# Heavy tracked bomb disposal robot

**Who needs it, and why**
- Police and army bomb disposal teams, who must look at, lift, open or disrupt a suspect object while the operator stays far away.
- 40 robots a year.

**Getting there**
- Runs on tracks, indoors and out, in rain, mud and dust.
- Passes a doorway 800 mm wide.
- Climbs stairs of 30° with 180 mm risers.
- Drives at 2.5 km/h or more on level ground.
- Weighs 450 kg at most, without its load.

**Handling**
- Lifts 20 kg at 1.6 m ahead of its tracks, and can swing it to either side on level ground.
- Reaches 2.4 m above the floor.
- Grips objects up to 250 mm wide.
- Keeps hold of its load, in place, when power fails.
- Survives a knock of the outstretched arm against a door frame without damage to its drives.

**Seeing and control**
- The operator sees ahead, behind, into the gripper, and the whole scene from at least 1.4 m up.
- Works by radio or by cable.
- A stop button on the robot halts everything that moves or fires. Firing lines are dead until armed.

**Duty**
- Two hours on one charge, with half an hour of driving and half an hour of arm work.
- Track slack can be taken up with hand tools, without opening the robot.

**Tools it must carry**
- Two disruptors of 4 kg and one cutting tool, which it picks up and puts back with nobody near.
- Each tool stands on a steel foot with two pins, 12 mm in diameter, 14 mm long and 90 mm apart.
- A disruptor's grip block is 40 mm wide. Each side has two round bosses, 19 mm in diameter, 7 mm high and 28 mm apart.

---

## What the brief asks of the machine

Three loads size it.

- **Arm out level, 20 kg in the jaws.** The load hangs 2,085 mm from the shoulder: 20 × 9.81 × 2.085 = 409 N m. I estimate 20 kg for the upper arm, 28 kg for the forearm and 12 kg for wrist and gripper, which add about 520 N m. These masses are still to be weighed.
- **Stairs.** (375 + 20) × 9.81 × sin 30° = 1,940 N, and about 2,200 N with drag.
- **Arm out sideways.** About the outer edge of the track, load and arm pull with 82 kg m. The other 315 kg hold with 315 × 0.339 = 107 kg m.

## Main choices

| Question | Chosen | Alternative | Why it loses |
|---|---|---|---|
| Stairs | Long tracks | Six wheels | A 180 mm riser asks for wheels over 360 mm, and they drop between the steps |
| Reach | Two links and a telescope | Fixed forearm of about 680 mm | It just reaches, but needs several joints moving together to enter a window in a straight line |
| Arm joints | Worm gears | Planetary gears with brakes | More efficient, but only the brake holds the load |
| Wires to the turret | Slip ring | Cables up the post | They would twist 205° each way in a post 114 mm tall |

## Fitting tracks and batteries through a door

The hull is 400 mm wide. Each track is 120 mm wide and runs 22 mm clear of it, which makes 684 mm over the tracks and 687 mm over the sprockets' bolt heads. The batteries lie crosswise, 330 mm in 374.6 mm of inside width.

The sprocket's underside is level with the road wheels', so 792 mm of track lies flat. Stair edges are 360 mm apart, so it always bridges two. The idler's axis is 230 mm up, above a 180 mm riser.

Two middle wheels a side are sprung on cranks that swing 12°; the others are fixed. The idler has a tension screw instead of a spring. It moves 5 mm back and 30 mm ahead, and is set from outside the hull.

Each track has a 1 kW motor with a 50:1 gear inside a tube across the stern. At 60 rpm and 902 mm a turn, that is 3.2 km/h.

## An arm that holds without power

Turret, shoulder and elbow share one cartridge: a module 4 worm between taper roller bearings, and a 200 W gear motor with a brake. The worm's lead angle is 6.3° and its friction angle about 10°, so the load cannot drive it back from rest; under vibration the motor's brake holds it. The price is an efficiency of 0.37 from rest.

One cartridge gives 605 N m at the shoulder, which is too little. Two share the load, one in each turret cheek.

The wheels of turret, shoulder, elbow and wrist pitch sit on slip hubs. The turret slips at 700 N m, which is 700 / 2.305 = 304 N at the fingertips. Absolute sensors stand on the joint's side of the hubs, so the position is still known after a slip.

| Axis | Needs | Has, rated |
|---|---|---|
| Turret, 10° side slope | 185 N m | 295 N m |
| Shoulder | 930 N m | 1,210 N m |
| Elbow | about 430 N m | 490 N m |
| Telescope, pad friction 0.2 | about 1,400 N | 2,500 N |
| Wrist pitch | about 100 N m | 121 N m |
| Wrist roll, load 150 mm off axis | 29 N m | 41 N m |
| Jaws, 600 N each | 202 N m | 219 N m |
| Both tracks, stairs | 2,200 N | 2,040 N; 4,080 N peak |

The shoulder shaft is 50 mm. When a hub slips at 900 N m, its shear stress is 16 × 900 / (π × 0.05³) = 37 MPa, before the key seats are counted.

The telescope tube is 88.9 × 50.8 mm with 4.76 mm walls, and slides 390 mm on acetal pads. Its two pad stations are only 122 mm apart, so at full stroke about 262 N m puts 2.15 kN on the rear top pad.

## Jaws that fit the tools

Both fingers are parallelograms driven by one worm, so the jaws stay parallel from shut to 300 mm. With wet rubber at a friction of 0.2, 20 kg asks for 196 / 0.4 = 490 N a jaw; the drive gives 600 N.

Each jaw has two sockets of 19.5 mm for the disruptors' bosses. Tools stand on sloping holders behind the turret, and a 160 N magnet holds each foot: four times a disruptor's weight.

## Pieces for forty robots a year

At 40 a year the shapes suit plate, bar and standard cutters. Only the track pads, 6,080 a year, pay for a mould.

| Pieces | Material | Process | What it asks of the shape |
|---|---|---|---|
| Hull plates | Aluminium 5052-H32 | Laser, brake, weld | Deck frame faced after welding, so the gasket seals |
| Cheeks, arm, elbow shells, palm | Aluminium 6061-T6 | Milling | Open pockets with round corners |
| Finger links, jaws, turret post | Aluminium 7075-T6 | Milling, turning | Highly loaded small sections |
| Main shafts, stub axles | 42CrMo4 | Turning | Shoulders for the bearings |
| Worms | 16MnCr5 | Turning, hardening, grinding | Ground journals, polished flanks |
| Cranks | S355 | Laser, milling | Bronze bush in a bored seat |
| Road wheels, rollers | PA6 | Turning | Sprung sleeves round the bearings, as nylon grows |
| Sprocket rings | Acetal | Milling | Two rings dowelled in line |
| Track pads | Natural rubber | Moulding | Dovetail into the links |
| Cable duct, slip ring driver, tail cover | PA12 | Powder printing | No tooling |

Motors, bearings, worm wheels with slip hubs, link belts, slip rings, cameras, radio and batteries are bought.

## Power and wiring

Driving takes 98 A for half an hour, the arm 40 A for half an hour, and the electronics about 5 A for two hours: 49 + 20 + 10 = 79 Ah. Two 12 V, 85 Ah batteries in series would run flat early, as lead batteries give less at high currents, so there are four, giving 170 Ah at 24 V.

The stop button opens a contactor that feeds everything that moves or fires. The brakes close, and the firing unit shorts its lines.

The arm's leads pass the turret's slip ring, an outside energy chain, the hollow elbow shaft, a coiled cable beside the telescope's screw, and the wrist's slip ring. Five driver boards sit in the cheeks and upper arm; the three wrist motors have their own.

A mast lifts one pan-tilt camera from 1,209 to 1,639 mm. A second rides on the elbow, with fixed cameras at nose, stern and gripper. Two rails on the stern take a cable drum.

## Building and opening it

1. Weld, face and paint the hull; bolt in the track drives, then fit wheels and tracks.
2. Fit the mast, whose screws go in from inside the stern, then the electronics and batteries.
3. Build the worm cartridges on the bench. Slide both cheeks onto the shoulder shaft and stand them on the turret floor.
4. Bolt the front deck under the turret, fit the slip ring from below, and lower the unit onto the hull.
5. Close the turret's covers; add the forearm and the arm's cover, then wrist and gripper, and last the tool rack.

The hull's fuses and the controller are reached through a cover in the nose. The slip ring comes out downward once the front deck is lifted with the turret. Three of the four batteries also lie under that deck, so changing them means lifting turret and arm off.

## Check against the brief

- **40 a year:** met; one mould, otherwise general machines.
- **800 mm doorway:** met, 687 mm with the arm in line.
- **450 kg:** met on the design mass of 375 kg; to be weighed.
- **30° stairs:** pull is met, slightly above the motors' rating; grip and balance to be tested.
- **2.5 km/h:** met, 3.2 km/h with the arm in; 1 km/h with it out.
- **20 kg at 1.6 m:** met on the sums; the jaws' gripping point reaches 1.81 m ahead of the tracks. Sideways the balance margin is 1.3, on level ground only.
- **2.4 m high:** met, about 2.78 m at the fingertips.
- **250 mm grip:** met, 300 mm.
- **Holding without power:** met by the worms, the telescope's screw and the motors' brakes.
- **Knocks:** slip hubs limit the torque on turret, shoulder, elbow and wrist pitch; telescope, roll and jaws have none. Whether the worm wheels' teeth bear the slip torque, 900 / 0.064 = 14 kN at each shoulder wheel, must be worked out. Head-on into a frame at 3.2 km/h, the robot would bring 0.5 × 375 × 0.89² = 149 J, which 2,500 N would need about 60 mm to stop, and the tracks could push on with 4,080 N. So while the arm is out, the controller holds the tracks to 1 km/h and, on level ground, their joint push to 500 N, about twice the drag; on slopes they keep their full pull. That leaves 0.5 × 375 × 0.28² = 15 J, which 2,500 N less that push would need about 7 mm to stop. On a slope the full pull could still overrun the 2,500 N; how far the controller can cut it there, going by the tilt sensor, is open and must be settled before release. Not met yet: the telescope has nothing that gives so far. Before release it needs a spring buffer, whose stroke, preload and place at the screw's nut must be worked out. The shock that roll and jaws can take must be worked out and tested.
- **Views, 1.4 m overview:** met, 1.64 m.
- **Radio or cable; stop and firing safety:** radio, stop button and firing unit are fitted; to be tested. Work by cable is not met yet: the drum is still to be chosen, once the buyer has named the cable's length, and has 113 mm between stop button and rear camera.
- **Two hours:** met with new, warm batteries: 79 Ah, of the 90 Ah or so that 170 Ah of lead gel still give at the one-hour rate. What cold and age leave of that must be worked out.
- **Track slack:** the screw is outside the hull, but a crank's lever stands about 27 mm behind its end; whether a key goes in there must be worked out, and if not, the screw's end needs a hexagon for a spanner.
- **Tool change:** not met yet. The jaws' sockets fit the disruptors' bosses, and the holders fit the tools' feet. The arm's path is to be tested, and the disruptors' firing leads are not laid out yet. Plugged into the forearm, the lead of the disruptor left in its holder would trail across the turret while the other is at work. Before release each disruptor instead needs contacts that short it in its holder and join it to the firing unit as the jaws grip it, tried wet and muddy. Their places on jaws, disruptors and holders, and the firing lines' way through telescope and wrist, must be worked out.
- **Rain, mud and dust:** gaskets, seals and wipers are in place; to be tested. The finger wheels stand in the open behind rubber wipers. In deep mud 500 N may not move the robot with its arm out; that is to be tested too, and with the arm in the tracks have their full pull.

Two further limits remain. With full load at full reach, the turret's drive can move the arm on side slopes up to about 15°, but there the arm must stay ahead: swung downhill, it could tip the robot. So a tilt sensor sits on the battery tray's front wall, under the controller. From it and the joints' sensors, and reckoning with empty jaws or 20 kg in them, whichever tips the robot sooner, the controller stops turret, arm and tracks short of tipping; that costs reach on slopes, and is to be tried there. The unsprung idler needs its tension checked by hand; how often, and how much slack the track may have before it can climb off, is still to be worked out. The model still lacks the telescope's spring buffer, the disruptors' contacts and the cable drum.

design.py (build123d, millimetres) builds the pieces and their assembly, and ends with product, the parts list, where each made piece names the folder of its shop programs. Its other words: bodies: what moves as one, the first standing still; joins: how the copies of a body hold; joints: a tree, each at 0 in the pose drawn; stops: copies that meet at the end of a range; loops: pins that close a linkage; couples: gears, screws, belts and cables; rolls: how it runs on the floor; cables: drawn only; order: each copy with the way it comes from, and how far; show: about six seconds of the product at work; along: threaded on before the wire is fixed; yearly: how many are made in a year; spec: the ratings, loads, sizes and flows of such a product; drives: what moves each axis; tools: tool points with their payload; tolerances: datums, sizes and fits that matter, by piece. Part 1 of 7:

FILE: design.py
"""Heavy tracked bomb disposal robot: welded hull, two link tracks, six-axis arm, camera mast and tool magazine."""

import math
from contextlib import contextmanager

from build123d import *


def sin(degrees):
    return math.sin(math.radians(degrees))


def cos(degrees):
    return math.cos(math.radians(degrees))


def polar(radius, degrees, about=(0, 0)):
    return about[0] + radius * cos(degrees), about[1] + radius * sin(degrees)


def circle_of(count, diameter, start=0, about=(0, 0)):
    return [polar(diameter / 2, start + 360 * k / count, about) for k in range(count)]


def grid(xs, ys):
    return [(x, y) for x in xs for y in ys]


# Frames. Hull: +y ahead, +x to its right, origin on the floor under the turret axis.
# Arm links: X along the link, Y up, Z along the pitch axes toward the arm's right.

TURRET_AHEAD = 90
SHOULDER_UP, ELBOW_UP, WRIST_UP, ROLL = 26, -22, -82, 32

# Stock plate and sheet
T3, T5, T6, T10, T13, T16, T19 = 3.04, 4.76, 6.35, 9.53, 12.7, 15.88, 19.05
GASKET_T, SEATED = 1, 0.8  # rubber sheet, free and under its cover

# Standard parts
PITCH = {3: 0.5, 4: 0.7, 5: 0.8, 6: 1, 8: 1.25, 10: 1.5, 12: 1.75}
FINE = 1.5  # pitch of lock nuts, stubs and panel parts
CLEAR = {3: 3.4, 4: 4.5, 5: 5.5, 6: 6.6, 8: 9, 10: 11}
CAP_HEAD = {3: 5.5, 4: 7, 5: 8.5, 6: 10, 8: 13, 10: 16}
HEX_KEY = {3: 2.5, 4: 3, 5: 4, 6: 5, 8: 6, 10: 8}
SPANNER = {6: 10, 8: 13, 10: 16, 12: 18, 16: 24, 20: 30}
CAP, BUTTON, SUNK, BOLT, GRUB = "ISO4762", "ISO7380", "ISO10642", "ISO4017", "ISO4026"
SCREW_NAMES = {CAP: "Cap screw", BUTTON: "Button screw", SUNK: "Countersunk screw", BOLT: "Bolt", GRUB: "Set screw"}
TAPER = {"30202": (15, 35, 11.75, 10), "30204": (20, 47, 15.25, 12), "32005": (25, 47, 15, 11.5),  # bore, outside, width, cup width
         "32008": (40, 68, 19, 14.5), "32010": (50, 80, 20, 15.5)}
BALL = {"6002": (15, 32, 9), "6204": (20, 47, 14), "6812": (60, 78, 10)}  # bore, outside, width
LOCK_NUT = {25: (38, 7), 40: (58, 9), 50: (70, 11)}  # DIN 981: outside, width
NYLOC = {6: (5.2, 7), 10: (8.4, 11.4)}  # ISO 7040: height of the hexagon, whole height
SHIM_T, SHIMS = 0.5, {"30202": 25, "30204": 37}  # DIN 988: bore of the ring behind a cup
CLINCH = {4: (5.4, 7.9), 5: (6.4, 8.7)}  # shank, body
KEY = {12: (4, 4, 2.5), 14: (5, 5, 3), 16: (5, 5, 3), 18: (6, 6, 3.5), 25: (8, 7, 4), 28: (8, 7, 4), 40: (12, 8, 5), 50: (14, 9, 5.5)}  # DIN 6885: width, height, depth in the shaft
LEAD_IN = 0.5  # chamfer on shaft ends and bore mouths
TIGHT, SNUG, DOWEL_FIT = 0.03, 0.012, 0.02  # interference of a bearing seat, of one under 30, and of a dowel
DOWEL_SLOT = 1  # a slot is this much longer than its dowel, along the line to the other dowel
PILOT_PLAY = 0.1  # of a flange in its recess
KEY_PLAY = 0.06  # a hub's keyway is D10
SLIP = 0.03  # a sliding seat's play, taken off the shaft
EASY = 0.02  # play of a bearing ring that stands still under its load, and is pushed home by hand

# Hull
HULL_HALF, BELLY_Z, SIDE_TOP, STERN_Y = 200, 92, 352, -640
HULL_INSIDE = HULL_HALF - T13
FRAME_T = 10.3  # the deck frame, faced after welding
DECK_Z = SIDE_TOP + FRAME_T
NOSE = [(255, BELLY_Z), (370, 200), (370, 255), (272, SIDE_TOP)]
BELLY_BEND = 8
NOSE_HATCH, NOSE_HATCH_AT, NOSE_COVER = (250, 80), 66, (286, 116)  # its middle is this far up the nose
NOSE_COVER_SCREWS = grid((-134, -45, 45, 134), (-49, 49))
FRAME_REAR, FRAME_FRONT, HATCH_HALF, HATCH_REAR, HATCH_FRONT = -655, 276, 168, -620, 246
DECK_HALF, DECK_SCREW_X, DECK_SEAM, DECK_FRONT = 193, 182, -300, 272
DECK_REBATE, DECK_FOAM, DECK_END_SCREWS_X = (7.5, 4), (7, 6), (-132, -44, 44, 132)  # width and depth round the hatch, and of the foam in it
SEAM_GAP, SEAM_FOAM = 4, 6  # between the two decks
FRONT_DECK_SCREWS = grid((-DECK_SCREW_X, DECK_SCREW_X), (-280, -150, -50, 50, 150, 235)) + grid(DECK_END_SCREWS_X, [HATCH_FRONT + 15])
REAR_DECK_SCREWS = grid((-DECK_SCREW_X, DECK_SCREW_X), (-600, -470, -340)) + grid(DECK_END_SCREWS_X, [HATCH_REAR - 14])
DRAIN_AT = (0, -516)  # a screw in the belly, behind the batteries
STERN_TUBE_D, STERN_TUBE_WALL, STERN_TUBE_HALF, STERN_TUBE_SEAT = 152.4, 15.875, 218, 122
STERN_TUBE_SCREWS = circle_of(6, 137, 30)
CABLE_BORE, STERN_TUBE_PORTS = 24, [(-15, 0), (15, 0)]  # motor leads
SOCKET_AT, LAMP_AT, STOP_AT, ISOLATOR_AT = (-155, 300), (-110, 312), (-76, 308), (-116, 274)
SMALL_SOCKETS_AT, CAPPED_SOCKETS_AT = [(-74, 272), (52, 244)], [(-130, 240), (-70, 240)]
REAR_CAMERA_AT, DRUM_BARS_X, DRUM_BAR_Z, DRUM_BAR_SIZE, DRUM_BAR_SCREWS = (78, 292), (-40, 10), 284, (28, 82, 19.05), [(0, -29), (0, 29)]
PANEL_THREAD, GLAND_THREAD, LAMP_THREAD = 20, 16, 12
MAST_X, MAST_SCREWS = 168, grid((148, 174), (258, 322))
MAST_PORT, ACTUATOR_PORT = (118, 334), (120, 262)  # a gland for each of the mast's two cables
SIDE_PLUGS = grid((-440, -373, -306), [255])  # accessory threads
TYPE_PLATE_X, TYPE_PLATE_ANGLES, PLATE_T = (-150, -82), (8, 33), 0.5  # angles above the stern tube's rear line
DECK_BLOCK, DECK_BLOCK_AT, DECK_BLOCK_SCREWS = (50, 30), (160, 205), [(-15, 0), (15, 0)]

# Tracks and running gear
TRACK_X, TRACK_W, LINK_PITCH, LINKS, LINK_T, PAD_T = 282, 120, 34.7, 76, 8, 9
PAD_FOOT, PAD_CROWN = 30, 14
MUD_GAP, MUD_SLOPE = 3, 24  # under a link's windows its pad is only a bridge: depth of the ridge, and slope of its two sides
LUG_X, LUG_W, LUG_H, TOOTH_X = 22, 10, 13, 40
TOOTH_H, TOOTH_ROOT, TOOTH_TIP, TOOTH_PLAY, WINDOW_MOUTH = 7.5, 8.9, 7, 0.8, 2.5  # height, half widths; play and chamfer in a link's window
DOVETAIL = (6, 7, 3)  # of a pad in its link: half width at the neck and at the foot, depth
SPROCKET_TEETH, SPROCKET_Y, RING_T = 26, -580, 20
SPROCKET_R = SPROCKET_TEETH * LINK_PITCH / (2 * math.pi)
PIN_LINE = PAD_T + LINK_T / 2
SPROCKET_Z = PIN_LINE + SPROCKET_R
WHEEL_D, WHEEL_W, WHEEL_CAP_D, GROOVE_W, GROOVE_DEPTH = 168, 100, 80, 16, 16
WHEEL_X, WHEEL_Z = TRACK_X - WHEEL_W / 2, PAD_T + LINK_T + WHEEL_D / 2
FIXED_WHEELS_Y, SPRUNG_WHEELS_Y = (-349, 212), (-165, 28)
IDLER_Y, IDLER_Z = 345, 230
ROLLER_D, ROLLER_CAP_D, ROLLER_Y, ROLLER_Z = 90, 38, -195, 259.5
BEARING_IN, BEARING_OUT, CAP_T = 2, 86, 7  # outer faces of a wheel's bearings
WHEEL_FLOAT = 1  # between the stub's shoulder and its circlip: wet or warm, the nylon pushes its bearings apart
STUB_SHOULDER_Z, CIRCLIP_Z = BEARING_IN - WHEEL_FLOAT / 2, BEARING_OUT + WHEEL_FLOAT / 2
SLEEVE_T, CAP_CORD, CAP_GROOVE = 1, 2, (2.6, 1.6)  # tolerance ring round a bearing; a cap's O-ring, width and depth of its groove
CAP_LEAD, CAP_LEAD_ANGLE = 1.6, 18  # lead-in for a cap's O-ring (ISO 3601-2)
STUB_THREAD, STUB_COLLAR, STUB_FLATS, PIVOT_THREAD, PIVOT_D, BUSH_D = 20, 38, 32, 16, 32, 36
PIVOT_PLAY = 0.1  # off the crank's journal, as the bush's bore closes when it is pressed in
ROLLER_SHANK, PIVOT_SHANK = T13 + 12.5, T13 + 10.5  # through the hull and a thin nut
CRANK_PIVOT, CRANK_LEVER, SPRING_ANCHOR = (86, 45), (-44, 88), (-169, 26)  # pivot from the wheel; lever and anchor from the pivot
CARRIER_SCREWS = [(-27, 41), (0, 41), (27, 41)]
CRANK_SWING, CRANK_STOP_R, CRANK_STOP_D, STOP_COLLAR, STOP_FLATS = 12, 48, 14, 24, 19
STOP_PLAY, STOP_GAP = 0.8, 0.05  # across the crank's slot, and at each end of its swing
PIVOT_COLLAR, PIVOT_COLLAR_T, PIVOT_FLATS, BUSH_FLANGE, BUSH_PROUD, CRANK_FLOAT = 50, 4, 46, 40, 1.5, 0.3
CRANK_X, CRANK_T, CRANK_BOSS = HULL_HALF + PIVOT_COLLAR_T + CRANK_FLOAT / 2 + BUSH_PROUD, T19, 48
LEVER_STEP, LEVER_T = 45, 10  # from this far off the pivot the lever is thinner, so that its spring passes behind the wheel
DUST_CORD, GREASE_GROOVE, GREASE_HOLE = 2, (4, 0.6), 3  # an O-ring round each end of the bush; width and depth of the pivot's groove
ANCHOR_D, ANCHOR_FLATS, PIVOT_CAP = 15, 13, [(41, 2.5), (32, 3.5), (22, 6)]  # the cap's steps: diameter, height
SPRING_TUBE, SPRING_ROD, SPRING_EYE, EYE_PLAY, EYE_THREAD = 16, 8, 6, 0.6, 8
SPRING_X = CRANK_X + LEVER_T + EYE_PLAY
SPRING_L = math.dist(CRANK_LEVER, SPRING_ANCHOR)
GUIDE_Y, GUIDE_L, GUIDE_H, GUIDE_T, SLIDER_H, SLIDER_REAR, SLIDER_PLAY = 144, 172, 86, 22, 48, 165, 0.6
GUIDE_WALL, TENSION_L = 16, 55  # the idler goes 5 back and 30 ahead, which is 60 of track, or 1.7 links
GUIDE_SCREWS = grid([GUIDE_Y + 11 + 25 * k for k in range(7)], (IDLER_Z - 34, IDLER_Z + 34))

# Track drive, by distance from the middle of the hull
TRACK_MOTOR_D, TRACK_MOTOR_L, TRACK_MOTOR_X, TRACK_RATIO, TRACK_STUB = 118, 185, 210, 50, 28
TRACK_MOTOR_SCREWS, TRACK_STUB_L, TRACK_KEY_L = circle_of(4, 104), 46, 40
HOUSING_FLANGE_X, HOUSING_END, DRIVE_CUPS = 230, 296, (246, 267)
SHAFT_FLANGE_X, HUB_X, HUB_FACE = 304, 316, 342
HUB_SCREWS, RING_BOLTS = circle_of(12, 70), circle_of(3, 180, 90)
RING_BORE, HUB_D, HUB_CAP_D = 156, 210, 140
RING_DOWELS = [polar(90, 30), polar(90, 180)]  # unevenly spaced, so that the rings' teeth can only stand in line

# Batteries and electronics
BATTERY, BATTERY_STEP, BATTERY_Y = (330, 171, 220), 171.1, -405.2
TERMINAL_X, TERMINAL_H, BATTERY_GRIP_X, VENT_X, VENT_H = 130, 15, 102, -35, 10
PLUS_POLE, MINUS_POLE, BATTERY_TURNS = 19.5, 17.9, (0, 180, 180, 0)  # poles to EN 50342; the middle two batteries stand the other way round
SIDE_STOP_W, SIDE_STOP_WALL, SIDE_STOP_R, SIDE_STOPS_Z = 19.05, 1.6, 2.4, (115, 295)
BREATHERS = [(-70, -400), (70, -400)]  # in the rear deck, under the magazine's hood
TRAY_Z, TRAY_HALF, TRAY_ENDS, TRAY_LIP, TRAY_BEND = BELLY_Z + T5, 165, (-502, 205), 26, 4
TRAY_TOP = TRAY_Z + T3 + BATTERY[2]
TRAY_SCREWS, STRAP_X, STRAP_W = grid((-120, 120), (-440, -150, 140)), (-70, 70), 25
SIDE_CUSHION, END_CUSHION, CUSHION_Z = (660, 60, 32), (300, 60, 12), (205, 135)  # the batteries squeeze them by three tenths
STRAP_BUFFER, STRAP_BUFFER_Y = (25, 25, 40), -200  # against the front deck
STRAP_SCREWS_Y = (TRAY_ENDS[0] - 14, TRAY_ENDS[1] + 14)
AMPLIFIER, CONTACTOR, CONTROLLER = (96, 64, 42), (56, 60, 50), (180, 110, 32)
CONVERTER, FUSE_HOLDER, FUSE_BOX = (100, 60, 28), (100, 30, 26), (100, 50, 32)
TILT_SENSOR, TILT_SENSOR_AT = (60, 24, 22), (-62, 171)  # between the controller and the end cushion's upper edge
REAR_UNITS = [("Traction amplifier", AMPLIFIER, (-100, 274)), ("Traction amplifier", AMPLIFIER, (100, 274)), ("Contactor", CONTACTOR, (0, 274))]
FRONT_UNITS = [("Controller", CONTROLLER, (-62, 240)), ("Converter", CONVERTER, (102, 180)), ("Fuse box", FUSE_BOX, (102, 246)), ("Fuse holder", FUSE_HOLDER, (102, 292)),
               ("Tilt sensor", TILT_SENSOR, TILT_SENSOR_AT)]

FUSE_BLOCK, TURRET_NODE, FIRING_UNIT = (80, 36, 30), (80, 44, 28), (80, 36, 30)

# Worm gears: single start, 20 degrees, axial modules, packed with gear grease
BIG_M, SMALL_M, WORM_BACKLASH, BACKLASH = 4, 2.5, 0.05, 0.1  # backlash of worm and of spur gears, in modules
WORM_D = {BIG_M: 36, SMALL_M: 25}  # pitch diameters
WORM_FRICTION, PLANET_EFFICIENCY = 0.17, 0.85  # friction from rest, with the bearings' drag
VOLTS, BOARD_AMPS, OVERLOAD = 24, 14, 1.4  # a driver gives 1.4 times its motor's rated current
WORMS = {BIG_M: ("30204", 37, 27, 18, 93), SMALL_M: ("30202", 25, 17, 12, 67)}  # bearing, half span, half thread, stub diameter, stub's end
WORM_KEY_L, SHIELD_T = 28, {BIG_M: 0, SMALL_M: 0.3}
SHOULDER_TEETH, HUB_TEETH, PITCH_TEETH, FINGER_TEETH = 32, 26, 25, 23
BIG_WHEEL_W, SMALL_WHEEL_W = 30, 18
SLIP_HUBS = {50: (12, 16, 96, 900), 40: (12, 16, 72, 700), 25: (9, 10.5, 44, 180)}  # by bore: length before and behind the wheel's middle, diameter, N m
SLIP_CONE = 10  # degrees
SHOULDER_KEY_L, HUB_KEY_L, PITCH_KEY_L = 28, 28, 19

# Worm cartridge of turret, shoulder and elbow: x along the worm, y toward the wheel, z up from its foot
BLOCK, BLOCK_ENDS, WINDOW_FLOOR, BLOCK_CAP_T = 66, (-62, 54.25), 16, 5
WINDOW_HALF, WINDOW_BACK = 40, 12  # the wheel's window is squared off between the cups, so that it meets the bore with blunt edges
BLOCK_SCREWS, BLOCK_DOWELS = [(14, -24), (-46, -24), (-46, 24), (22, 24)], [(-16, -24), (-14, 24)]
BLOCK_CAP_SCREWS, FLANGE_SCREWS = circle_of(4, 60, 45), grid((-26, 26), (-26, 26))
ARM_MOTOR_D, ARM_MOTOR_L, MOTOR_PILOT, MOTOR_FLANGE_T = 62, 160, 40, 7
SMALL_MOTOR_SCREWS, SMALL_MOTOR_PILOT, SLEEVE_D, SLEEVE_DEPTH = circle_of(4, 32, 45), 22, 21, 30
SMALL_CAP_SCREWS = [(-24, 0), (24, 0)]
ENCODER_D, ENCODER_T, AIR_GAP = {40: 104, 50: 88, 25: 44}, 3, 0.6  # pole rings, by bore
READER_R, READER_FOOT, READER_SCREWS = 58, 5, [(67, -17), (67, 17)]
COVER_READER, COVER_READER_SCREWS = (9, 22), [(4.5, -7), (4.5, 7)]
SHOULDER_READER_H, WRIST_READER_H = 19.5, 21.2  # each reaches from its cover across both tracks of its pole ring
BOARD_L, BOARD_W, BOARD_T, BOARD_SCREWS, BOARD_SPACER = 120, 52, 1.6, grid((-55, 55), (-21, 21)), 5
BOARD_PLUGS = {"supply": (-39, 0, 10), "motor": (-19.5, 0, 21), "hall": (14, -21, 7), "encoder": (30, -21, 7), "brake": (14, 21, 7), "bus in": (26, 21, 7), "bus out": (38, 21, 7)}  # middle and height

# Turret: X ahead, Y height above the floor, Z to its right
DECK_TOP = DECK_Z + T13
SLEW_BORE, SLEW_D, SLEW_W, SLEW_Z, SLEW_RECESS = 115, 240, 28, DECK_TOP + 6, 2
SLEW_RELIEF_D, SLEW_RELIEF, RELIEF_BAY = 200, 1, 22  # in the floor, over the inner ring, with a bay for each screw head on its edge
SLEW_INNER_SCREWS, SLEW_OUTER_SCREWS, SLEW_SINK = circle_of(12, 139, 15), circle_of(12, 217, 24), 8
SKIRT_D = 254
SKIRT_SCREWS = [Rot(0, 0, turn) * Plane((SKIRT_D / 2, 0, SLEW_W / 2), (0, 0, 1), (1, 0, 0)).location for turn in (60, 180, 300)]
FLOOR_Z = SLEW_Z + SLEW_W - SLEW_RECESS
FLOOR_TOP = FLOOR_Z + T13
TURRET_WHEEL_Z, TURRET_SKEW, FLOOR_BORE = FLOOR_TOP + BLOCK / 2, -20, 60
POST_PILOT, POST_FOOT, POST_SPIGOT_TOP = 96, DECK_TOP - 8, SLEW_Z + 26
STATOR_D, STATOR_Z, STATOR_FLANGE, STATOR_SCREWS = 60, (-30, 30), (92, 4), circle_of(4, 82, 45)  # the slip ring in the post's foot; z from its flange's face
STATOR_OUTLET, OUTLET_Y, OUTLET_Z = (26, 16), 34, -20  # for the hull's leads
ROTOR_D, ROTOR_STUB, ROTOR_DOG = 36, (17.4, 12), (4, 7)  # diameter and height of the stub, width and height of its two dogs
DRIVER_D, DRIVER_PLAY, DRIVER_GAP, DRIVER_W, DRIVER_ARM_T, DRIVER_TURN = 22, 0.6, 2, 36, 6, 165  # the tube that turns the rotor, and its arm
DRIVER_LEG, DRIVER_TOE, DRIVER_FOOT_T, DRIVER_SCREWS = (62, 74), 95, 4.5, grid([85], (-9, 9))  # along the arm, from the turret's axis
LIMITER_D, LIMITER_L, LIMITER_HEAD, LIMITER_PLAY = 6.5, 5, (10, 1), 0.2  # a steel sleeve in the driver's foot takes each screw's clamp
SHOULDER = (175, 655)
SHOULDER_RANGE = (90 - 144, 90 + 85)  # from upright, 144 forward and 85 back
CHEEK_IN, CHEEK_OUT, CHEEK_WALL, CHEEK_RIM, CHEEK_R = 56, 134, 10, 9.5, 79
CHEEK_REAR, CHEEK_FRONT, CHEEK_KNEE, CHEEK_CREST = -170, 135.5, 600, (-108, 711)
CHEEK_SCREWS, CHEEK_DOWELS = [(-145, 88), (-145, 116), (92, 100), (118, 100)], [(-160, 102), (105, 76)]  # X and distance from the middle
SHOULDER_CUP, SHOULDER_SEAL, SHOULDER_BOSS, CHEEK_NOTCH = 67, 72, (96, 83), 121
SEAL_LAND_END, CONE_ABUTMENT_D = 64, 56  # beyond the seals, shaft and spacer step down under the bearings' cages
CHEEK_NOTCHES = {1: [(-148, 47, 75), (-123, 47, CHEEK_NOTCH)], -1: [(-22, 22, 58.5)]}  # for the turret's cartridge and wheel: from X, to X, depth from the middle
CARTRIDGE_ROOM, SEAL_LIP = 72, (66, 0.8)
HOOD_Y, HOOD_FRONT, HOOD_SCREWS_X, CHAIN_PORT, CHAIN_D = 524, 105, (-145, 10), (-120, 30), 18  # the hood is low enough for the chain under the arm laid back
CHEEK_PORTS, CHEEK_BOARDS = [(12, 509), (41, 509)], {1: [(-70, 530), (-50, 610)], -1: [(-50, 610)]}
CHEEK_UNITS = {1: ("Turret node", TURRET_NODE, (-24, 668)), -1: ("Fuse block", FUSE_BLOCK, (-60, 548))}
TAIL_END, TAIL_ROOT, TAIL_TIP, TAIL_SCREWS = -295, (108, 410, 566), (62, 413, 540), grid((-119, 119), (440, 540))  # half width, bottom, top
SIDE_BOX, SIDE_BOX_T, SIDE_BOX_WALL, SIDE_BOX_SINK = (-118, 48, 432, 676), 45, 10, 20.5
SIDE_BOX_SCREWS = grid((SIDE_BOX[0] + 5, SIDE_BOX[1] - 5), (SIDE_BOX[2] + 12, 554, SIDE_BOX[3] - 12))
SIDE_BOX_PLUGS = grid((-102, -40), (598, 660))  # accessory threads in its face
RADIO, RADIO_AT, RADIO_PORT = (100, 150, 30), (-35, 540), (-35, 650)
SPEAKER_Y, AERIAL_X, LAMP_X, LEAD_Y, LEAD_Z = 638, -80, -92, 480, 118
LAMP_Z, LAMP_PLUG_X, LAMP_PLUG, LEAD_PLUG_L = 100, 28, (38, 17), 72  # the angled plug's reach and the height of its lead
LEAD_LOOP_X = TAIL_END + 20  # the orange lead turns back short of the tail's end, and swings clear of the magazine
LUG_BAR, LUG_BAR_SCREWS = (62, 218, 592, 628), grid((80, 140, 200), [610])

# Upper arm
UPPER_L, UPPER_R, UPPER_Z, UPPER_FLOOR, UPPER_EDGE = 750, 65, (-40, 49), -28, 5
COVER_R, COVER_PITCH, COVER_ROW = 52, 75, 36
COVER_SCREWS = grid([82, *range(2 * COVER_PITCH, UPPER_L + 1, COVER_PITCH)], (-COVER_ROW, COVER_ROW)) + [(UPPER_L + COVER_ROW, 0)]
UPPER_BAY, UPPER_BOARDS_X, UPPER_FUSES_X = (96, 696), (440, 570), 230
ELBOW_FLANGE_D, ELBOW_SCREWS, ELBOW_SCREW_SEAT, ELBOW_DOWELS = 96, circle_of(4, 74, 45), -2, circle_of(2, 74, 90)
ELBOW_SEAT, ELBOW_FLANGE_T = -25, 12  # floor of the recess for the elbow shaft's flange, and the flange
RAIL, RAIL_SCREWS_X, CHAIN_ENTRY, UNDER_SOCKETS_X, STUD_H = (165, 735, 25.4), (190, 450, 690), 122, (240, 277, 314), 24
ARM_MID = sum(UPPER_Z) / 2

# Elbow housing and telescope
ELBOW_RANGE = (-110, 125)  # laid back, the arm folds by 121 to seat its jaws on a disruptor
NEAR_FACE, NEAR_FLOOR, SPLIT, FAR_FACE = -52, -61, -138, -203
BEAM, HUMP_TOP, HUMP_REAR, HUMP_KNEE, HUMP_HEEL, HUMP_FRONT = 64, 172, -248, 38, -176, (84, 146)
SEAM_X, COLLAR_END, COLLAR_EDGE, ELBOW_BOSS_D, ELBOW_GAP = 300, 413, 1.5, 136, 1.5
TUBE_H, TUBE_W, TUBE_WALL, TUBE_R, TUBE_REAR, STROKE = 88.9, 50.8, 4.76, 6, -137.5, 390
TUBE_Z = SPLIT - 2 - TUBE_W / 2
PAD_D, GUIDE_PAD_T, PEG_D, PAD_PLAY, PADS_X, PADS_Y, ROOM_END = 26, 6, 10, 0.1, (268, 390), (-25, 25), 250
PAD_SHIM_T, WIPER_T, WIPER_SQUEEZE = 1, 8, 1
CHANNEL_Y, CHANNEL_Z = TUBE_H / 2 + GUIDE_PAD_T + PAD_PLAY, TUBE_W / 2 + GUIDE_PAD_T + PAD_PLAY
SHELL_WALL = BEAM - CHANNEL_Y
SHELL_SCREWS = [(250, 57.3), (250, -57.3), (160, 57.3), (100, -57.3), (-90, -57.3), (-170, -56), (-241.3, 60), (-240, 164), (-40, 165.3), (78, 164.5)]
SHELL_DOWELS = [(205, -57.3), (-170, 165.3)]
COLLAR_SCREWS, COLLAR_DOWELS = grid((-57.2, 57.2), (-68, -184)), grid((-57.2, 57.2), [-162])  # Y, Z
FIRING_UNIT_AT = (-10, 131)
NEAR_THREAD_L, NEAR_RUN_OUT = 6.1, 1.5  # the blind threads in the near shell's wall: depth, and pitches drilled past it
DUCT_T, DUCT_GAP, DUCT_GUARD, DUCT_FLOOR = 2, 2, (-149, 108, -46, 46), (-58, 54, -32, 32)  # wall, gap to the tube; from X, to X, from Y, to Y
DUCT_LINER, DUCT_LEGS, DUCT_LEG_D, DUCT_GRIP = (20, 23, 16), grid((-80, 95), (-34, 26)), 13, 35  # bore, outside, depth in the shaft
ELBOW_CUPS, ELBOW_SEAL_D, ELBOW_SEAL_W = (57, 63), 102, 9  # both bearings' cages stand out into the room between the cups
SCREW_Y, SCREW_D, SCREW_LEAD, SPUR_M, SPUR_TEETH, SPUR_W, SPUR_BOSS = 14, 20, 4, 1.5, 38, 12, (21, 1)
SCREW_EFFICIENCY = 0.4
BULKHEAD_X, BULKHEAD_Y, BULKHEAD_SCREWS, NUT_SCREWS = (-178, -150), (-34, 99), [(-164, -11), (-164, 40)], circle_of(4, 37, 45)
PLUG_L, PLUG_LOW, PLUG_SIDE_SCREW, PLUG_SCREWS, TUBE_CABLE = 24, -8.5, -3, [(0, -11), (0, 11)], -25
PLUG_ROOM = 0.4  # of the plug across the tube's raw bore
COIL_Y, COIL_D, COIL_CABLE, COIL_X, COIL_TURNS = -24.5, 23, 6, (-143, 280), 36  # the coiled cable to the wrist
ROD_D, ROD_L, ROD_RECESS = 12.7, 430, 5  # inside the coil
ANCHOR_X, ANCHOR_Y, ANCHOR_T, ANCHOR_GROOVE, ANCHOR_SCREWS = (290, 370), (-36, -12), 12, -30, grid((296, 364), [-20])
ELBOW_HEAD_X, HEAD_SCREWS, HEAD_PORT = -104, grid((-41, 41), (-26, 26)), (0, -14)
HUMP_SOCKETS = grid((-26, 4, 34), (-92, -168))  # along the slope, Z
LEAD_CLIPS_X = (230, 370)  # on the beam and on the collar

# Wrist
WRIST_X, WRIST_WORM_Y, WRIST_BLOCK_X, WRIST_BLOCK_Y, WRIST_BLOCK_Z = 500, 19, (428, 560), (-66, 62), (-122, -196)
WRIST_BOSS_D, WRIST_BOSS_END, WRIST_CUPS, WRIST_SEAL_D, WRIST_SEAL_W = 72, -55.5, (71, 138), 56, 7
WRIST_SCREWS, WRIST_SCREW_HEAD = [(46, -132), (46, -187), (-58, -132), (10, -132)], 478  # Y, Z
WRIST_DOWELS = grid((28, -25), [-131])  # Y, Z
WRIST_COVER_SCREWS = [(452, -52), (548, -28), (452, 6), (548, 6)]
PITCH_FLANGE_D, PITCH_BOLT_CIRCLE, PITCH_BORE, PITCH_PILOT = 76, 49, 12, 20  # the holes lie inside the seal's lip
PITCH_SCREWS, PITCH_DOWELS = circle_of(2, PITCH_BOLT_CIRCLE, 36) + circle_of(2, PITCH_BOLT_CIRCLE, -36), circle_of(2, PITCH_BOLT_CIRCLE)
PITCH_MOTOR, TELESCOPE_MOTOR, GRIP_MOTOR, ROLL_MOTOR_L = (40, 128), (42, 175), (42, 118), 102

# Barrel and gripper, by distance from the pitch axis toward the fingertips
BARREL_D, CAN_D, CAN_TOP, CAN_SEAM, BARREL_TOP, BARREL_TAPER, BARREL_END, NOSE_END, BARREL_FLAT = 110, 103, -160, -40, -52, 80, 100, 108, 49
ROLL_BEARINGS, NOSE_SCREWS, SLIP_RING = (45, 86), circle_of(4, 88, 45), (24, 56, -42, -16)
SPINDLE_D, SPINDLE_TOP, SPINDLE_END, ROLL_STUB = 60, -8, 116, 16
SPINDLE_BORE, SPINDLE_TAIL, NOSE_LIP = 44, (50, 30), 68
LEAD_NOTCH, CAMERA_LEAD = (8, 3), (5, 0.8)  # width and depth of the spindle's notch, and of the flat cable in it
PALM_START, FINGER_S, PALM_END, PALM_HALF, PALM_SCREWS = 124, 191, 231, 29, grid((-13.4, 13.4), (-22, 22))
FINGER_L, FOLLOWER_AT, LINK_HALF, TONGUE_HALF, JAW_HALF, JAW_L, JAW_GAP, JAW_OPEN = 168, (42, -14), 13.75, 8, 19, 131, 20, 300
PALM_DOWELS = [(22, 13.4), (-22, -13.4)]
PALM_WIDE, PALM_SLOTS = 93, (19.6, 9)  # half width; floors of the slots for the links and for the wheels
PALM_LIP = 48  # from here outward a link's slot runs right through, and its end wall stops 2 thick
WHEEL_WIPER, WHEEL_WIPER_T, WIPER_WINDOW = (78, 27), 2, 49
FINGER_PIN, WHEEL_PINS, CAMERA_FOOT = 10, [(0, -13), (0, 13)], [(-38, 160), (38, 160)]
SPRING_PIN_D, SPRING_PIN_L, SPRING_PIN_WALL, SPRING_PIN_LEAD, SPRING_PIN_SLOT = 6, 26, 1.2, 1.3, 0.7  # ISO 8752, as fitted
GRIP_PAD_Y, GRIP_PAD_W, GRIP_PAD_T, GRIP_POINT = (36, 90, 114, 130), 36, 4, 86  # along a jaw: the long pad, a vee for pipes and handles, the tip pad
VEE_DEPTH, TOOL_BOSS, TOOL_BOSS_STEP, JAW_SOCKET_Y, JAW_SOCKET = 6, (19, 7), 28, 49, (19.5, 3.5)  # the sockets take a tool's bosses

# Mast and camera heads
MAST_Y, MAST_W, MAST_WALL, MAST_R, MAST_FOOT, MAST_TOP, MAST_STROKE = -723, 63.5, 3.175, 4.76, 150, 915, 430
INNER_MAST_W, INNER_MAST_FOOT, MAST_GUIDE_L, MAST_FLANGE, MAST_HEAD_H = 44.45, 395, 45, 6, 40
MAST_BRACKET_Z, MAST_BLOCK_Z, MAST_BLOCK_SCREWS = (242, 340), (250, 300), grid((-11, 11), (264, 290))
MAST_ROOM = 0.6  # of the bush and the actuator's block in the tube's raw bore
MAST_WELD_ROOM = 4  # depth of the recess in the bush's collar
MAST_DRAIN_D, MAST_DRAIN_Z = 6, MAST_FOOT + 17  # in the wall toward the hull, just above the plug
ACTUATOR_D, ACTUATOR_TOP, ACTUATOR_LEAD = 32, 870, 325
CHAIN_END = (-44, -50, 890)  # of the mast's energy chain, from the mast's axis
CHAIN_PLATE, CHAIN_PLATE_SCREWS = (-53, -11, 762, 800), grid((-43, -21), (772, 790))
STAY_HALF, STAY_Z = 40, 355
HEAD_BASE, YOKE_Z, YOKE, YOKE_FLOOR, YOKE_ARM, TILT_Z = (100, 70, 22), 112, (62, 126), 48, 23, 136
HEAD_AIM = {"mast": (74, -35), "elbow": (51, -52)}  # pan from +x, tilt

# Magazine
REAR_DECK_Y, MAGAZINE_HALF, MAGAZINE_FRONT, MAGAZINE_REAR, MAGAZINE_STEP, MAGAZINE_TOP = -672, 150, -323, -618, 487, 576
MAGAZINE_FLOOR = DECK_Z + T6
WALL_FOOT, WALL_FOOT_Y, WALL_FOOT_SCREWS = (20, 162), -464, [(0, -65), (0, 65)]
WALL_FEET = [Pos(side * (MAGAZINE_HALF + WALL_FOOT[0] / 2 + 3), WALL_FOOT_Y) for side in (1, -1)]  # clear of the walls' welds
BUMPER, BUMPER_X, REFLECTORS_X = (25.4, 31.75), (-165, 128), (-131, 88)
BUMPER_PLATE, BUMPER_PLATE_X = (37, 19), -18
OUTRIGGER_SCREWS = grid((T10 / 2 - MAGAZINE_HALF, MAGAZINE_HALF - T10 / 2), (-604, -560))
HOLDERS = [(-22, 682, 58), (22, 682, 58), (0, 598, 33)]  # bearing from astern, radius of the foot's bend, slope
HOLDER_W, HOLDER_FOOT, HOLDER_L, HOLDER_BEND, HOLDER_SCREWS, TOOL_SEAT, TOOL_PINS = 56, 46, 195, 6, [(30, -16), (30, 16)], 110, [(-55, 0), (35, 0)]
BARREL_LINE, DAMPER_Y, HOSE_PORTS, HOSE_D = 80, 42, [(100, -590), (-112, -615)], 26
MAGNET, MAGNET_AT = (25, 8, 13), (-10, 0)  # diameter, height, stud


# ---------------------------------------------------------------- features that many pieces share

def facing(origin, out, across):
    """A frame at origin whose z points along out and whose x along across."""
    return Plane(origin, across, out).location


def point(frame, *at):
    return [round(v, 3) for v in (frame * Pos(*at or (0, 0, 0))).position]


def way(frame, direction=(0, 0, 1)):
    return [round(v, 5) for v in (frame * Pos(*direction)).position - frame.position]


def top(z):
    return Pos(0, 0, z)


def under(z):
    """A frame on a face that looks down; spots keep their x and y when passed through flipped()."""
    return Pos(0, 0, z) * Rot(180, 0, 0)


def flipped(spots):
    return [(x, -y) for x, y in spots]


def moved(frame, spots):
    return [tuple((frame * Pos(*spot)).position)[:2] for spot in spots]


def outline(*corners):
    """A sketch through corners (x, y) or (x, y, radius)."""
    with BuildSketch(mode=Mode.PRIVATE) as sketch:
        points = [c[:2] for c in corners]
        clockwise = sum(a[0] * b[1] - a[1] * b[0] for a, b in zip(points, points[1:] + points[:1])) < 0
        Polygon(*(points[::-1] if clockwise else points), align=None)
        for x, y, radius in (c for c in corners if len(c) > 2):
            fillet(sketch.vertices().sort_by_distance((x, y, 0))[0], radius)
    return sketch.sketch


def oblong(x0, x1, y0, y1, radius=0):
    return outline(*[(x, y, radius) if radius else (x, y) for x, y in ((x0, y0), (x1, y0), (x1, y1), (x0, y1))])


def discs(diameter, spots=((0, 0),)):
    with BuildSketch(mode=Mode.PRIVATE) as sketch:
        with Locations(*spots):
            Circle(diameter / 2)
    return sketch.sketch


def pad(sketch, z0, z1, frame=Location(), mode=Mode.ADD):
    """Extrudes a sketch from z0 to z1 of a frame."""
    extrude(frame * top(z0) * sketch, z1 - z0, dir=Plane(frame).z_dir, mode=mode)


def pocket(sketch, z0, z1, frame=Location()):
    pad(sketch, z0, z1, frame, Mode.SUBTRACT)


def chamfered(profile):
    """The points (diameter, z) of a profile whose corners are (diameter, z) or (diameter, z, chamfer)."""
    points = []
    for before, here, after in zip(profile[-1:] + profile, profile, profile[1:] + profile[:1]):
        corner = Vector(here[0] / 2, here[1])
        points += [corner + (Vector(n[0] / 2, n[1]) - corner).normalized() * here[2] for n in (before, after)] if len(here) > 2 else [corner]
    return [(2 * p.X, p.Y) for p in points]


def turned(*profile, frame=Location(), spots=((0, 0),), mode=Mode.ADD):
    solid = Solid.revolve(Face(Wire.make_polygon([(d / 2, 0, z) for d, z in chamfered(profile)])), 360, Axis.Z)
    add([frame * Pos(*spot) * solid for spot in spots], mode=mode)


def bored(frame, spots, *wall):
    """Holes that enter a frame's plane; wall lists (diameter, depth) from the mouth inward."""
    profile = [(0, -wall[0][1]), *[(d, -depth, *edge) for d, depth, *edge in wall]] + ([(0, -wall[-1][1])] if wall[-1][0] else [])
    turned(*profile, frame=frame, spots=spots, mode=Mode.SUBTRACT)


def drilled(frame, spots, d, depth):
    bored(frame, spots, (d, 0), (d, depth))


def mouth(d):
    """The lead-in of a bore, as the first two points of its wall."""
    return (d + 2 * LEAD_IN, 0), (d, LEAD_IN)


def reamed(frame, spots, d, depth):
    """A blind dowel hole, with the pilot drill's point under it."""
    bored(frame, spots, (d, 0), (d, depth), (0, depth + 0.3 * d))


def hole_and_slot(frame, spots, d, depth):
    """Takes two dowels that stand in another piece: a reamed hole locates on the first, and a slot that points at it clocks on the second."""
    (x0, y0), (x1, y1) = spots
    reamed(frame, spots[:1], d, depth)
    with BuildSketch(mode=Mode.PRIVATE) as slot:
        with Locations(spots[1]):
            SlotOverall(d + DOWEL_SLOT, d + DOWEL_FIT, rotation=math.degrees(math.atan2(y1 - y0, x1 - x0)))
    pocket(slot.sketch, -depth, 0, frame)


def tapped(frame, spots, d, depth, run_out=2):
    """A blind thread, drilled deeper by its run-out, in pitches."""
    core, floor = round(d - PITCH[d], 1), depth + run_out * PITCH[d]
    bored(frame, spots, (d, 0), (d, depth), (core, depth), (core, floor), (0, floor + 0.3 * core))


def counterbored(frame, spots, d, sink, depth):
    bored(frame, spots, (CAP_HEAD[d] + 1, 0), (CAP_HEAD[d] + 1, sink), (CLEAR[d], sink), (CLEAR[d], depth))


def countersunk(frame, spots, d, depth):
    bored(frame, spots, (2.24 * d, 0), (CLEAR[d], (2.24 * d - CLEAR[d]) / 2), (CLEAR[d], depth))


def key_frame(shaft, z, turn=0):
    """The floor of a key seat on a shaft along z: x runs along the shaft, z points outward."""
    return Rot(0, 0, turn) * facing((shaft / 2 - KEY[shaft][2], 0, z), (1, 0, 0), (0, 0, 1))


def key_shape(shaft, length, tight=0):
    with BuildSketch(mode=Mode.PRIVATE) as sketch:
        SlotOverall(length, KEY[shaft][0] - tight)
    return sketch.sketch


def key_seats(shaft, z, length, turns=(0,), tight=DOWEL_FIT):
    for turn in turns:
        pocket(key_shape(shaft, length, tight), 0, 2 * KEY[shaft][1], key_frame(shaft, z, turn))


def keyway_top(shaft):
    return shaft / 2 + KEY[shaft][1] - KEY[shaft][2] + 0.3


def keyways(shaft, z0, z1, both=False):
    half = (KEY[shaft][0] + KEY_PLAY) / 2
    pocket(oblong(-keyway_top(shaft) if both else 0, keyway_top(shaft), -half, half), z0, z1)


def hexagon(across_flats):
    return outline(*circle_of(6, across_flats / cos(30)))


def bent_section(corners, t, radius):
    """The section of a bent sheet: one face runs through corners, the metal lies to its left."""
    points = [Vector(*c) for c in corners]
    ways = [(b - a).normalized() for a, b in zip(points, points[1:])]
    left = [Vector(-w.Y, w.X) for w in ways]
    near, far = [corners[0]], [tuple(points[0] + left[0] * t)[:2]]
    for k, point in enumerate(points[1:-1]):
        to_left = ways[k].cross(ways[k + 1]).Z > 0
        mitre = point + (left[k] + left[k + 1]) * (t / (1 + left[k].dot(left[k + 1])))
        near.append((point.X, point.Y, radius + t if to_left else radius))
        far.append((mitre.X, mitre.Y, radius if to_left else radius + t))
    return outline(*near, corners[-1], tuple(points[-1] + left[-1] * t)[:2], *far[::-1])


def rubber_grommet(hole, wall):
    """Its head lies on z = 0."""
    with BuildPart() as grommet:
        turned((hole - 4, -wall), (hole + 0.3, -wall, 0.4), (hole + 0.3, 0), (hole + 4, 0), (hole + 4, 2, 0.8), (hole - 4, 2))
    return grommet.part


def gasket(land, screws, d):
    """Drawn at its free thickness: its cover squeezes it by a fifth."""
    with BuildPart() as sheet:
        pad(land - discs(CLEAR[d], screws), 0, GASKET_T)
    return sheet.part


def ring_part(outside, inside, width, edge=0.3):
    with BuildPart() as ring:
        turned((inside, 0, edge), (outside, 0, edge), (outside, width, edge), (inside, width, edge))
    return ring.part


# ---------------------------------------------------------------- standard parts

def make_screw(kind, d, length):
    head, high = {CAP: (CAP_HEAD[d], d), BUTTON: (1.9 * d if d < 6 else 1.75 * d, 0.55 * d), SUNK: (2.24 * d, 0), BOLT: (0, 0.64 * d), GRUB: (d, 0)}[kind]
    crown = {CAP: [(d, 0), (head, 0), (head, high, 0.08 * d)], BUTTON: [(d, 0), (head, 0), (head, 0.15 * high), (0.8 * head, 0.68 * high), (0.8 * d, high)],
             SUNK: [(d, -0.62 * d), (head, 0)], BOLT: [(d, 0), (d, high)], GRUB: [(d, 0)]}[kind]
    with BuildPart() as screw:
        turned((0, -length), (d, -length, 0.1 * d), *crown, (0, high))
        if kind == BOLT:
            pad(hexagon(SPANNER[d]), 0, high)
        else:
            pocket(hexagon(HEX_KEY[d] if kind == CAP else {GRUB: 0.5}.get(kind, 0.62) * d), high - 0.4 * d, high)
    return screw.part


def hex_nut(d, high):
    with BuildPart() as nut:
        pad(hexagon(SPANNER[d]), 0, high)
        drilled(top(high), [(0, 0)], d, high)
    return nut.part


def nyloc_nut(d):
    high, whole = NYLOC[d]
    with BuildPart() as nut:
        add(hex_nut(d, high))
        turned((d, high), (0.94 * SPANNER[d], high), (0.94 * SPANNER[d], 0.9 * whole), (0.8 * SPANNER[d], whole), (d, whole))
    return nut.part


def make_o_ring(bore, cord):
    with BuildPart() as ring:
        Torus((bore + cord) / 2, cord / 2)
    return ring.part


def make_shim_ring(size):
    return ring_part(TAPER[size][1] - 0.1, SHIMS[size], SHIM_T, 0.05)


def make_clinch_nut(d):
    shank, body = CLINCH[d]
    with BuildPart() as nut:
        turned((d, -0.9), (shank, -0.9), (shank, 0), (body, 0), (body, 2), (d, 2))
    return nut.part


def make_dowel(d, length):
    with BuildPart() as dowel:
        turned((0, 0), (d, 0, 0.1 * d), (d, length, 0.1 * d), (0, length))
    return dowel.part


def make_spring_pin():
    """Gives enough to take up the pitch of holes drilled apart; its slot faces x, along the load."""
    bore, tip = SPRING_PIN_D - 2 * SPRING_PIN_WALL, SPRING_PIN_D - SPRING_PIN_WALL
    with BuildPart() as pin:
        turned((bore, 0), (tip, 0), (SPRING_PIN_D, SPRING_PIN_LEAD), (SPRING_PIN_D, SPRING_PIN_L - SPRING_PIN_LEAD), (tip, SPRING_PIN_L), (bore, SPRING_PIN_L))
        pocket(oblong(0, SPRING_PIN_D, -SPRING_PIN_SLOT / 2, SPRING_PIN_SLOT / 2), 0, SPRING_PIN_L)
    return pin.part


def make_key(shaft, length):
    with BuildPart() as key:
        pad(key_shape(shaft, length), 0, KEY[shaft][1])
    return key.part


def make_square_key(shaft, length):
    with BuildPart() as key:
        pad(oblong(-length / 2, length / 2, -KEY[shaft][0] / 2, KEY[shaft][0] / 2), 0, KEY[shaft][1])
    return key.part


def make_lock_nut(d):
    outside, width = LOCK_NUT[d]
    with BuildPart() as nut:
        turned((d, 0), (outside - 7, 0), (outside, 2), (outside, width), (d, width))
        for turn in range(0, 360, 90):
            pocket(oblong(outside / 2 - 2.5, outside, -3, 3), 0, width, Rot(0, 0, turn))
    return nut.part


def cup_seat(size):
    return TAPER[size][1] - TIGHT


def easy_seat(size):
    return TAPER[size][1] + EASY


def raceway(size):
    """Diameters of a taper roller bearing's outer raceway, at the cup's back and front."""
    bore, outside, _, _ = TAPER[size]
    return outside - 0.42 * (outside - bore), outside - 0.2 * (outside - bore)


def make_cup(size):
    """Outer ring of a taper roller bearing, its back on z = 0."""
    (_, outside, _, cup), (small, large) = TAPER[size], raceway(size)
    with BuildPart() as ring:
        turned((small, 0), (outside, 0, 0.8), (outside, cup), (large, cup))
    return ring.part

def make_cone(size):
    """Inner ring with its rollers and cage, its back at the bearing's full width."""
    (bore, outside, width, cup), (small, large) = TAPER[size], raceway(size)
    rib, start = bore + 0.42 * (outside - bore), small + (large - small) / cup
    with BuildPart() as ring:
        turned((bore, 1), (start - 0.08, 1), (large - 0.08, cup), (rib, width - 1), (rib, width), (bore, width, 0.8))
    return ring.part


def ball_track(size, play=0):
    """The inner ring's outside, with the groove in which the balls hold both rings together."""
    bore, outside, width = BALL[size]
    race, deep = bore + 0.32 * (outside - bore) + play, 0.04 * (outside - bore)
    return [(race, 0.4), (race, width / 2 - 2 * deep), (race - 2 * deep, width / 2 - deep), (race - 2 * deep, width / 2 + deep), (race, width / 2 + 2 * deep), (race, width - 0.4)]


def make_inner_ring(size):
    (bore, _, width), track = BALL[size], ball_track(size)
    with BuildPart() as ring:
        turned((bore, 0, 0.3), (track[0][0] - 0.6, 0), *track, (track[0][0] - 0.6, width), (bore, width, 0.3))
    return ring.part


def make_outer_ring(size):
    """With its balls and seals."""
    bore, outside, width = BALL[size]
    lip = outside - 0.25 * (outside - bore)
    with BuildPart() as ring:
        turned((lip, 0.4), (lip, 0), (outside, 0, 0.3), (outside, width, 0.3), (lip, width), (lip, width - 0.4), *ball_track(size, 0.1)[::-1])
    return ring.part


def make_seal(shaft, outside, width):
    with BuildPart() as seal:
        turned((shaft + 1, 0), (outside, 0, 0.4), (outside, width), (outside - 3, width), (outside - 3, 1.8), (shaft + 3, 1.8), (shaft + 3, width - 1), (shaft, width - 2))
    return seal.part


def hollow_motor_case(d, length, bore, depth):
    """A gear motor behind z = 0, with the seat of its hollow output."""
    turned((0, -length), (d - 8, -length, 2), (d - 8, -0.8 * length), (d - 6, -0.8 * length), (d - 6, -0.38 * length), (d, -0.38 * length), (d, 0, 0.5), (0, 0))
    output_seat(bore, depth)


def output_seat(bore, depth):
    bored(top(0), [(0, 0)], (bore + 16.1, 0), (bore + 16.1, depth - 4), (bore + 22, depth - 4), (bore + 22, depth + 4))


def hollow_output(bore, depth):
    with BuildPart() as sleeve:
        turned((0, -depth - 3.95), (bore + 21, -depth - 3.95), (bore + 21, 3.95 - depth), (bore + 16, 3.95 - depth), (bore + 16, 0), (bore, 0, LEAD_IN), (bore, -depth), (0, -depth))
        keyways(bore, -depth, 0)
    return sleeve.part


# ---------------------------------------------------------------- hull

def pivot_of(wheel_y):
    return wheel_y + CRANK_PIVOT[0], WHEEL_Z + CRANK_PIVOT[1]


def from_pivot(wheel_y, offset):
    return tuple(a + b for a, b in zip(pivot_of(wheel_y), offset))


ARM_ANGLE = math.degrees(math.atan2(-CRANK_PIVOT[1], -CRANK_PIVOT[0]))
CRANK_STOP_AT = polar(CRANK_STOP_R, ARM_ANGLE - CRANK_SWING / 2)


def make_hull_side():
    """X is the hull's y, Y its z."""
    with BuildPart() as side:
        pad(outline((STERN_Y, SIDE_TOP), (STERN_Y, SPROCKET_Z), (SPROCKET_Y, BELLY_Z), *[(*c, BELLY_BEND + T5) for c in NOSE[:-1]], NOSE[-1]), 0, T13)
        pocket(discs(STERN_TUBE_D + 0.4, [(SPROCKET_Y, SPROCKET_Z)]), 0, T13)
        face = top(T13)
        drilled(face, [(ROLLER_Y, ROLLER_Z)], STUB_THREAD + 0.5, T13)
        drilled(face, [pivot_of(y) for y in SPRUNG_WHEELS_Y], PIVOT_THREAD + 0.5, T13)
        drilled(face, [from_pivot(y, SPRING_ANCHOR) for y in SPRUNG_WHEELS_Y] + SIDE_PLUGS, 8, T13)
        drilled(face, GUIDE_SCREWS, 6, T13)
        drilled(face, [spot for y in FIXED_WHEELS_Y for spot in carrier_screws(y)] + [from_pivot(y, CRANK_STOP_AT) for y in SPRUNG_WHEELS_Y], 10, T13)
    return side.part


def carrier_screws(wheel_y):
    return [(wheel_y + dy, WHEEL_Z + dz) for dy, dz in CARRIER_SCREWS]


BELLY_START = SPROCKET_Y + math.sqrt(STERN_TUBE_D ** 2 / 4 - (SPROCKET_Z - BELLY_Z - T5) ** 2)  # both plates butt on the stern tube
STERN_BOTTOM = SPROCKET_Z + math.sqrt(STERN_TUBE_D ** 2 / 4 - (SPROCKET_Y - STERN_Y - T10) ** 2)
BELLY_PATH = [(BELLY_START, BELLY_Z), *NOSE]
FRONT_CAMERA_FLANGE, FRONT_CAMERA_SCREWS = (80, 36), [(-32, 0), (32, 0)]
NOSE_FACE = facing((0, NOSE[1][0], (NOSE[1][1] + NOSE[2][1]) / 2), (0, 1, 0), (-1, 0, 0))
NOSE_SLOPE = math.degrees(math.atan2(NOSE[3][1] - NOSE[2][1], NOSE[3][0] - NOSE[2][0]))
NOSE_TOP = facing((0, *polar(NOSE_HATCH_AT, NOSE_SLOPE, NOSE[2])), (0, *polar(1, NOSE_SLOPE - 90)), (-1, 0, 0))


def centred(size, radius):
    return oblong(-size[0] / 2, size[0] / 2, -size[1] / 2, size[1] / 2, radius)


def make_belly():
    with BuildPart() as belly:
        pad(bent_section(BELLY_PATH, T5, BELLY_BEND), -HULL_INSIDE, HULL_INSIDE, Plane.YZ.location)
        drilled(top(TRAY_Z), TRAY_SCREWS, 4, T5)
        drilled(top(TRAY_Z), [DRAIN_AT], 8, T5)
        drilled(NOSE_FACE, FRONT_CAMERA_SCREWS, 4, T5)
        drilled(NOSE_FACE, [(0, 0)], 10, T5)
        pocket(centred(NOSE_HATCH, 10), -T5, 0, NOSE_TOP)
        drilled(NOSE_TOP, NOSE_COVER_SCREWS, 4, T5)
    return belly.part


def make_nose_cover():
    """Opens on the fuses, the controller and the front screws of the battery straps"""
    with BuildPart() as cover:
        pad(centred(NOSE_COVER, 9), 0, T3)
        drilled(top(T3), NOSE_COVER_SCREWS, CLEAR[4], T3)
    return cover.part


def make_nose_gasket():
    return gasket(centred(NOSE_COVER, 9) - centred(NOSE_HATCH, 10), NOSE_COVER_SCREWS, 4)


STERN_TUBE_TOP = facing((0, STERN_TUBE_D / 2, 0), (0, 1, 0), (0, 0, 1))


def make_stern_tube():
    half, inside = STERN_TUBE_HALF, STERN_TUBE_D - 2 * STERN_TUBE_WALL
    seat = half - TRACK_MOTOR_X + 1
    with BuildPart() as tube:
        turned((STERN_TUBE_SEAT, -half, LEAD_IN), (STERN_TUBE_D, -half), (STERN_TUBE_D, half), (STERN_TUBE_SEAT, half, LEAD_IN),
               (STERN_TUBE_SEAT, half - seat), (inside, half - seat), (inside, seat - half), (STERN_TUBE_SEAT, seat - half))
        for end in (top(half), under(-half)):
            tapped(end, STERN_TUBE_SCREWS, 8, 16)
        drilled(STERN_TUBE_TOP, STERN_TUBE_PORTS, CABLE_BORE, STERN_TUBE_WALL + 3)
    return tube.part


def make_type_plate():
    """It is stuck on the stern tube, and shares its frame."""
    radius, (low, high) = STERN_TUBE_D / 2, TYPE_PLATE_ANGLES
    with BuildPart() as plate:
        pad((discs(2 * (radius + PLATE_T)) - discs(2 * radius)) & outline((0, 0), polar(2 * radius, 180 - low), polar(2 * radius, 180 - high)), *TYPE_PLATE_X)
    return plate.part


def make_harness_grommet():
    return rubber_grommet(CABLE_BORE, T5)
